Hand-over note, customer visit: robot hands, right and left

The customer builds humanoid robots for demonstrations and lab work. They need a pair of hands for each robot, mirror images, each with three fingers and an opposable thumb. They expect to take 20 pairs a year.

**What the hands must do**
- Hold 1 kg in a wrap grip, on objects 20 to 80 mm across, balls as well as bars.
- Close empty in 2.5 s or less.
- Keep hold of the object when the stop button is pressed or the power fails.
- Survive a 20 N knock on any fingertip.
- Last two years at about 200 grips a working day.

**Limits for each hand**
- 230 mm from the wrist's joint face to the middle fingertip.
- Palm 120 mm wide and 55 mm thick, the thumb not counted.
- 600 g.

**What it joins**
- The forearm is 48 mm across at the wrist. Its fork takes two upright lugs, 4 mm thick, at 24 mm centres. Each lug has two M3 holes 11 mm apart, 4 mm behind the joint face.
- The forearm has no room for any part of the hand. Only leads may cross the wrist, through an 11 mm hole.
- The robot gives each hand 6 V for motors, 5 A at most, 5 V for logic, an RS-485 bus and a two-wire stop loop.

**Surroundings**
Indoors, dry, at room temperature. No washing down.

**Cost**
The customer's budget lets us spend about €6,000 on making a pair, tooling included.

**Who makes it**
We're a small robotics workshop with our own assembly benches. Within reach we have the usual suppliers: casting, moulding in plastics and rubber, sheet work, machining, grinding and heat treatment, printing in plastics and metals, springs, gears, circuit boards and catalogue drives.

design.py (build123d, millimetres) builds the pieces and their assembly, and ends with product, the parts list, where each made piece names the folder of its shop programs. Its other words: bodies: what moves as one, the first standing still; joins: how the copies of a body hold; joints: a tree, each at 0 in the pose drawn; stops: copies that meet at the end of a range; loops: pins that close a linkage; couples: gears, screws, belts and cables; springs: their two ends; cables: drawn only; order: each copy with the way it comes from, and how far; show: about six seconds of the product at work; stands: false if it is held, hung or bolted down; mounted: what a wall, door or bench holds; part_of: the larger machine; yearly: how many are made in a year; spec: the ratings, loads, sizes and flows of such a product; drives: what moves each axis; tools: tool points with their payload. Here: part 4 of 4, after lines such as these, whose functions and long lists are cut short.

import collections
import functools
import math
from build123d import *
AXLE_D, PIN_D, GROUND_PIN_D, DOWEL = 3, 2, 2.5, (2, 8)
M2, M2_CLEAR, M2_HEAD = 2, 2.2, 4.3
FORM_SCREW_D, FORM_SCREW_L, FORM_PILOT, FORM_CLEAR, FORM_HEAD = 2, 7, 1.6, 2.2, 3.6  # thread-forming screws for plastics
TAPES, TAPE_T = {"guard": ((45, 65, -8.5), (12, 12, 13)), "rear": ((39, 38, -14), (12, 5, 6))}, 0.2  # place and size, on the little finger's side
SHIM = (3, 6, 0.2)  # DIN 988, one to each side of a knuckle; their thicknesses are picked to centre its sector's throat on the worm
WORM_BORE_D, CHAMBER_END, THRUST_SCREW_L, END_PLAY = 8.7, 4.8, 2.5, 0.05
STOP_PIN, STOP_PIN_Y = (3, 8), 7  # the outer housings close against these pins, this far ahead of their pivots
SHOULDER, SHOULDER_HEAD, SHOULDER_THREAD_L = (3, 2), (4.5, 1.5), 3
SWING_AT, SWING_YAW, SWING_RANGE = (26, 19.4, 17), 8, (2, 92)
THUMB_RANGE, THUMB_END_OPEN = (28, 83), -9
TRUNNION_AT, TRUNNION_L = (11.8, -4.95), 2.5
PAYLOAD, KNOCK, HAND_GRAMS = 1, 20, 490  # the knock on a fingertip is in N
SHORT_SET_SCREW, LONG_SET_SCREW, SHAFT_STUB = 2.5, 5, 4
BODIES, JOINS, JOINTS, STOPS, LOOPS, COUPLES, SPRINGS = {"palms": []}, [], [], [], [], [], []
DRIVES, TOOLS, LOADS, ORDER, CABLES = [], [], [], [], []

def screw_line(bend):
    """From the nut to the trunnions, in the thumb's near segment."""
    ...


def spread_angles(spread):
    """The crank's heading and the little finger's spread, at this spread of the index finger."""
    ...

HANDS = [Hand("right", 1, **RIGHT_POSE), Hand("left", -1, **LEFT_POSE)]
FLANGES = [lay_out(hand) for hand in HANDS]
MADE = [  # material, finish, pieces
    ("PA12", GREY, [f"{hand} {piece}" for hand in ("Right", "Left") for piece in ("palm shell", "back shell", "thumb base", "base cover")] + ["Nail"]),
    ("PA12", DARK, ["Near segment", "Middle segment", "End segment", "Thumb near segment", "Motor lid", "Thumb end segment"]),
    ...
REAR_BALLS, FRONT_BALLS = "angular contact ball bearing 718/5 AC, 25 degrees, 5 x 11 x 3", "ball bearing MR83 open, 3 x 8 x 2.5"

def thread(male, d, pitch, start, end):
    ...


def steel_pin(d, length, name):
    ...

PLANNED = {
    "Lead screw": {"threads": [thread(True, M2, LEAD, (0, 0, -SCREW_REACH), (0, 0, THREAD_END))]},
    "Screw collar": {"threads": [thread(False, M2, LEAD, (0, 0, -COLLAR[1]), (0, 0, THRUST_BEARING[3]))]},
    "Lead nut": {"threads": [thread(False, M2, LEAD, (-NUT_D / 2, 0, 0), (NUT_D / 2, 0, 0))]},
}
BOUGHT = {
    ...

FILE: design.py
    "Hall sensor": {"bought": "linear Hall sensor DRV5055A2, TO-92, 3.3 V", "material": "PA6", "finish": "black plastic", "grams": 0.1},
    "Rear bearing outer ring": {"bought": REAR_BALLS, "material": "steel", "finish": "steel", "grams": 0.8},
    "Rear bearing inner ring": {"bought": REAR_BALLS, "material": "steel", "finish": "steel", "grams": 0.4},
    "Front bearing outer ring": {"bought": FRONT_BALLS, "material": "steel", "finish": "steel", "grams": 0.35},
    "Front bearing inner ring": {"bought": FRONT_BALLS, "material": "steel", "finish": "steel", "grams": 0.2},
    **{f"Screw M2x{length}": {"bought": f"ISO4762 M2x{length}", "finish": "stainless steel"} for length in (6, 8, 10)},
    "Frame screw": {"bought": "ISO7380 M3x10"},
    "Motor screw": {"bought": "ISO7045 M1.6x3"},
    "Forming screw": {"bought": "countersunk thread-forming screw for plastics 2 x 7", "material": "steel", "finish": "steel", "grams": 0.15, "threads": [thread(True, FORM_SCREW_D, -0.8, (0, 0, -0.8), (0, 0, -FORM_SCREW_L))]},
    # The next five move with the drives or set them; they and the screw collar go in with thread lock
    **{name: {"bought": f"hardened shoulder screw 3 x {length}, M2 x 3", "material": "steel", "finish": "blackened steel", "grams": 0.35, "threads": [thread(True, M2, 0.4, (0, 0, 0), (0, 0, -SHOULDER_THREAD_L))]}
       for name, length in (("Link screw", SHOULDER[1]), ("Trunnion screw", TRUNNION_L))},
    "Short set screw": {"bought": f"ISO4026 M2x{SHORT_SET_SCREW}"},
    "Long set screw": {"bought": f"ISO4026 M2x{LONG_SET_SCREW}"},
    "Thrust screw": {"bought": f"ISO4026 M3x{THRUST_SCREW_L}"},
    "Shim": {"bought": "shim washer DIN 988, {} x {} x {}".format(*SHIM), "material": "steel", "finish": "steel", "grams": 0.03},
    "Cable tie": {"bought": "cable tie, 2 wide", "material": "PA6", "finish": "black plastic", "grams": 0.06},
    "Bus plug": {"bought": "keyed crimp plug, 10 ways at 2 mm, 2 A", "material": "PA6", "finish": "black plastic", "grams": 1.5},
    "Stop plug": {"bought": "keyed crimp plug, 2 ways, 1 A", "material": "PA6", "finish": "white plastic", "grams": 0.2},
    "Supply plug": {"bought": "XT30 plug, 2 ways, 15 A", "material": "PA6", "finish": "yellow plastic", "grams": 1.2},
    **{f"{hand} {kind} tape": {"bought": "self-adhesive polyester tape", "material": "PET", "finish": "#e2c865 plastic", "grams": round(size[1] * size[2] / 4000, 2)}
       for hand in ("Right", "Left") for kind, (_, size) in TAPES.items()},
    "Spacer": {"bought": "round spacer 4 x 1.5 for M2", "material": "brass", "finish": "brass", "grams": 0.1},
    **{f"Pin {d}x{length}": steel_pin(d, length, "hardened dowel pin {} x {}, ISO 8734") for d, length in ((2.5, 18), STOP_PIN, DOWEL)},
    **{f"Pin {d}x{length}": steel_pin(d, length, "hardened dowel pin {} x {}, knurled at one end") for d, length in ((3, 18), (3, 16), (2, 18), (2, 16), (2, 10))},
    "Pin 2x12": steel_pin(2, 12, "hardened centre-grooved pin {} x {}, ISO 8743"),
}


def pose(seconds, spread=0, bends=(0, 0, 0), swing=SWING_RANGE[0], thumb_bend=THUMB_RANGE[0]):
    move = {}
    for hand in HANDS:
        move[f"{hand.name} spread crank"] = spread_angles(spread)[0] - spread_angles(hand.spread)[0]
        move.update({f"{hand.name} {kind} knuckle": bend - posed for kind, bend, posed in zip(("little", "middle", "index"), bends, hand.bends)})
        move[f"{hand.name} thumb swing"], move[f"{hand.name} thumb stroke"] = swing - hand.swing, screw_line(thumb_bend).length - screw_line(hand.thumb).length
    return {"move": {joint: round(angle, 2) for joint, angle in move.items()}, "seconds": seconds}


product = {
    "name": "Four-digit humanoid robot hand, right and left",
    "yearly": 20,
    "pieces": {
        **{name: {"folder": name.lower().replace(" ", "_"), "material": material, "finish": finish, **PLANNED.get(name, {})} for material, finish, names in MADE for name in names},
        **BOUGHT,
    },
    "bodies": BODIES,
    "joins": JOINS,
    "joints": JOINTS,
    "stops": STOPS,
    "loops": LOOPS,
    "couples": COUPLES,
    "springs": SPRINGS,
    "drives": DRIVES,
    "tools": TOOLS,
    # Each hand takes two rails from the robot. Motor rail: 6 V, 4.2 A peak, on the red (+) and yellow (0 V) leads, 0.5 mm2, through the
    # board's 5 A fuse. Logic rail: 5 V, 0.15 A, on two black leads. A regulator makes 3.3 V for the controller and the sensors from
    # whichever of the two is higher. The other two black leads are the RS-485 bus.
    # Three DRV8848 double bridges drive: thumb swing and spread; middle and index finger; little finger and thumb bend. The N20 channels chop at
    # 0.8 A and the thumb bend's at 0.19 A. All six shunts reach the controller's ADC, which holds each drive to the torque asked for, the peak at most.
    # One six-core cable to each N20 carries its two leads, and its encoder's 3.3 V, 0 V, A and B to the controller's inputs.
    # The thumb bend has five loose wires that loop outside from the wrist: two to its motor, and three to the Hall sensor that reads the joint's angle.
    # The other five axes find their zero by opening until they lie on their stops: fingers, then swing, then spread. They are held to 0.25 A for this:
    # an N20 takes 0.1 A idle, 0.12 A to open its joint and 0.48 A at its rating. Each backs off 5 degrees and seeks again; a zero counts if both agree.
    # The hand stores nothing at a power loss. It sends its counts in every bus cycle, and the robot writes the last ones back at the start or has it home.
    # The robot's stop button opens the white and black pair: the bridges' sleep inputs fall and all six drives are cut. The controller only reads
    # the loop, through 220 k, and can't hold it up. Worms and lead screw keep the grip, so there are no brakes.
    "cables": CABLES,
    "order": ORDER,
    "show": [
        pose(1, spread=14, swing=10, thumb_bend=30),
        pose(1.8, bends=(50, 50, 50), swing=70, thumb_bend=40),
        pose(1.3, bends=(85, 85, 85), swing=30, thumb_bend=40),
        pose(1.9, spread=2, bends=(5, 5, 5), swing=14, thumb_bend=53),
    ],
    "stands": False,
    "mounted": FLANGES,  # in use each hand hangs on a forearm by its flange's lugs
    "part_of": "humanoid robot",
    "spec": {"grams": 2 * HAND_GRAMS, "volts": 6, "loads": LOADS},
}
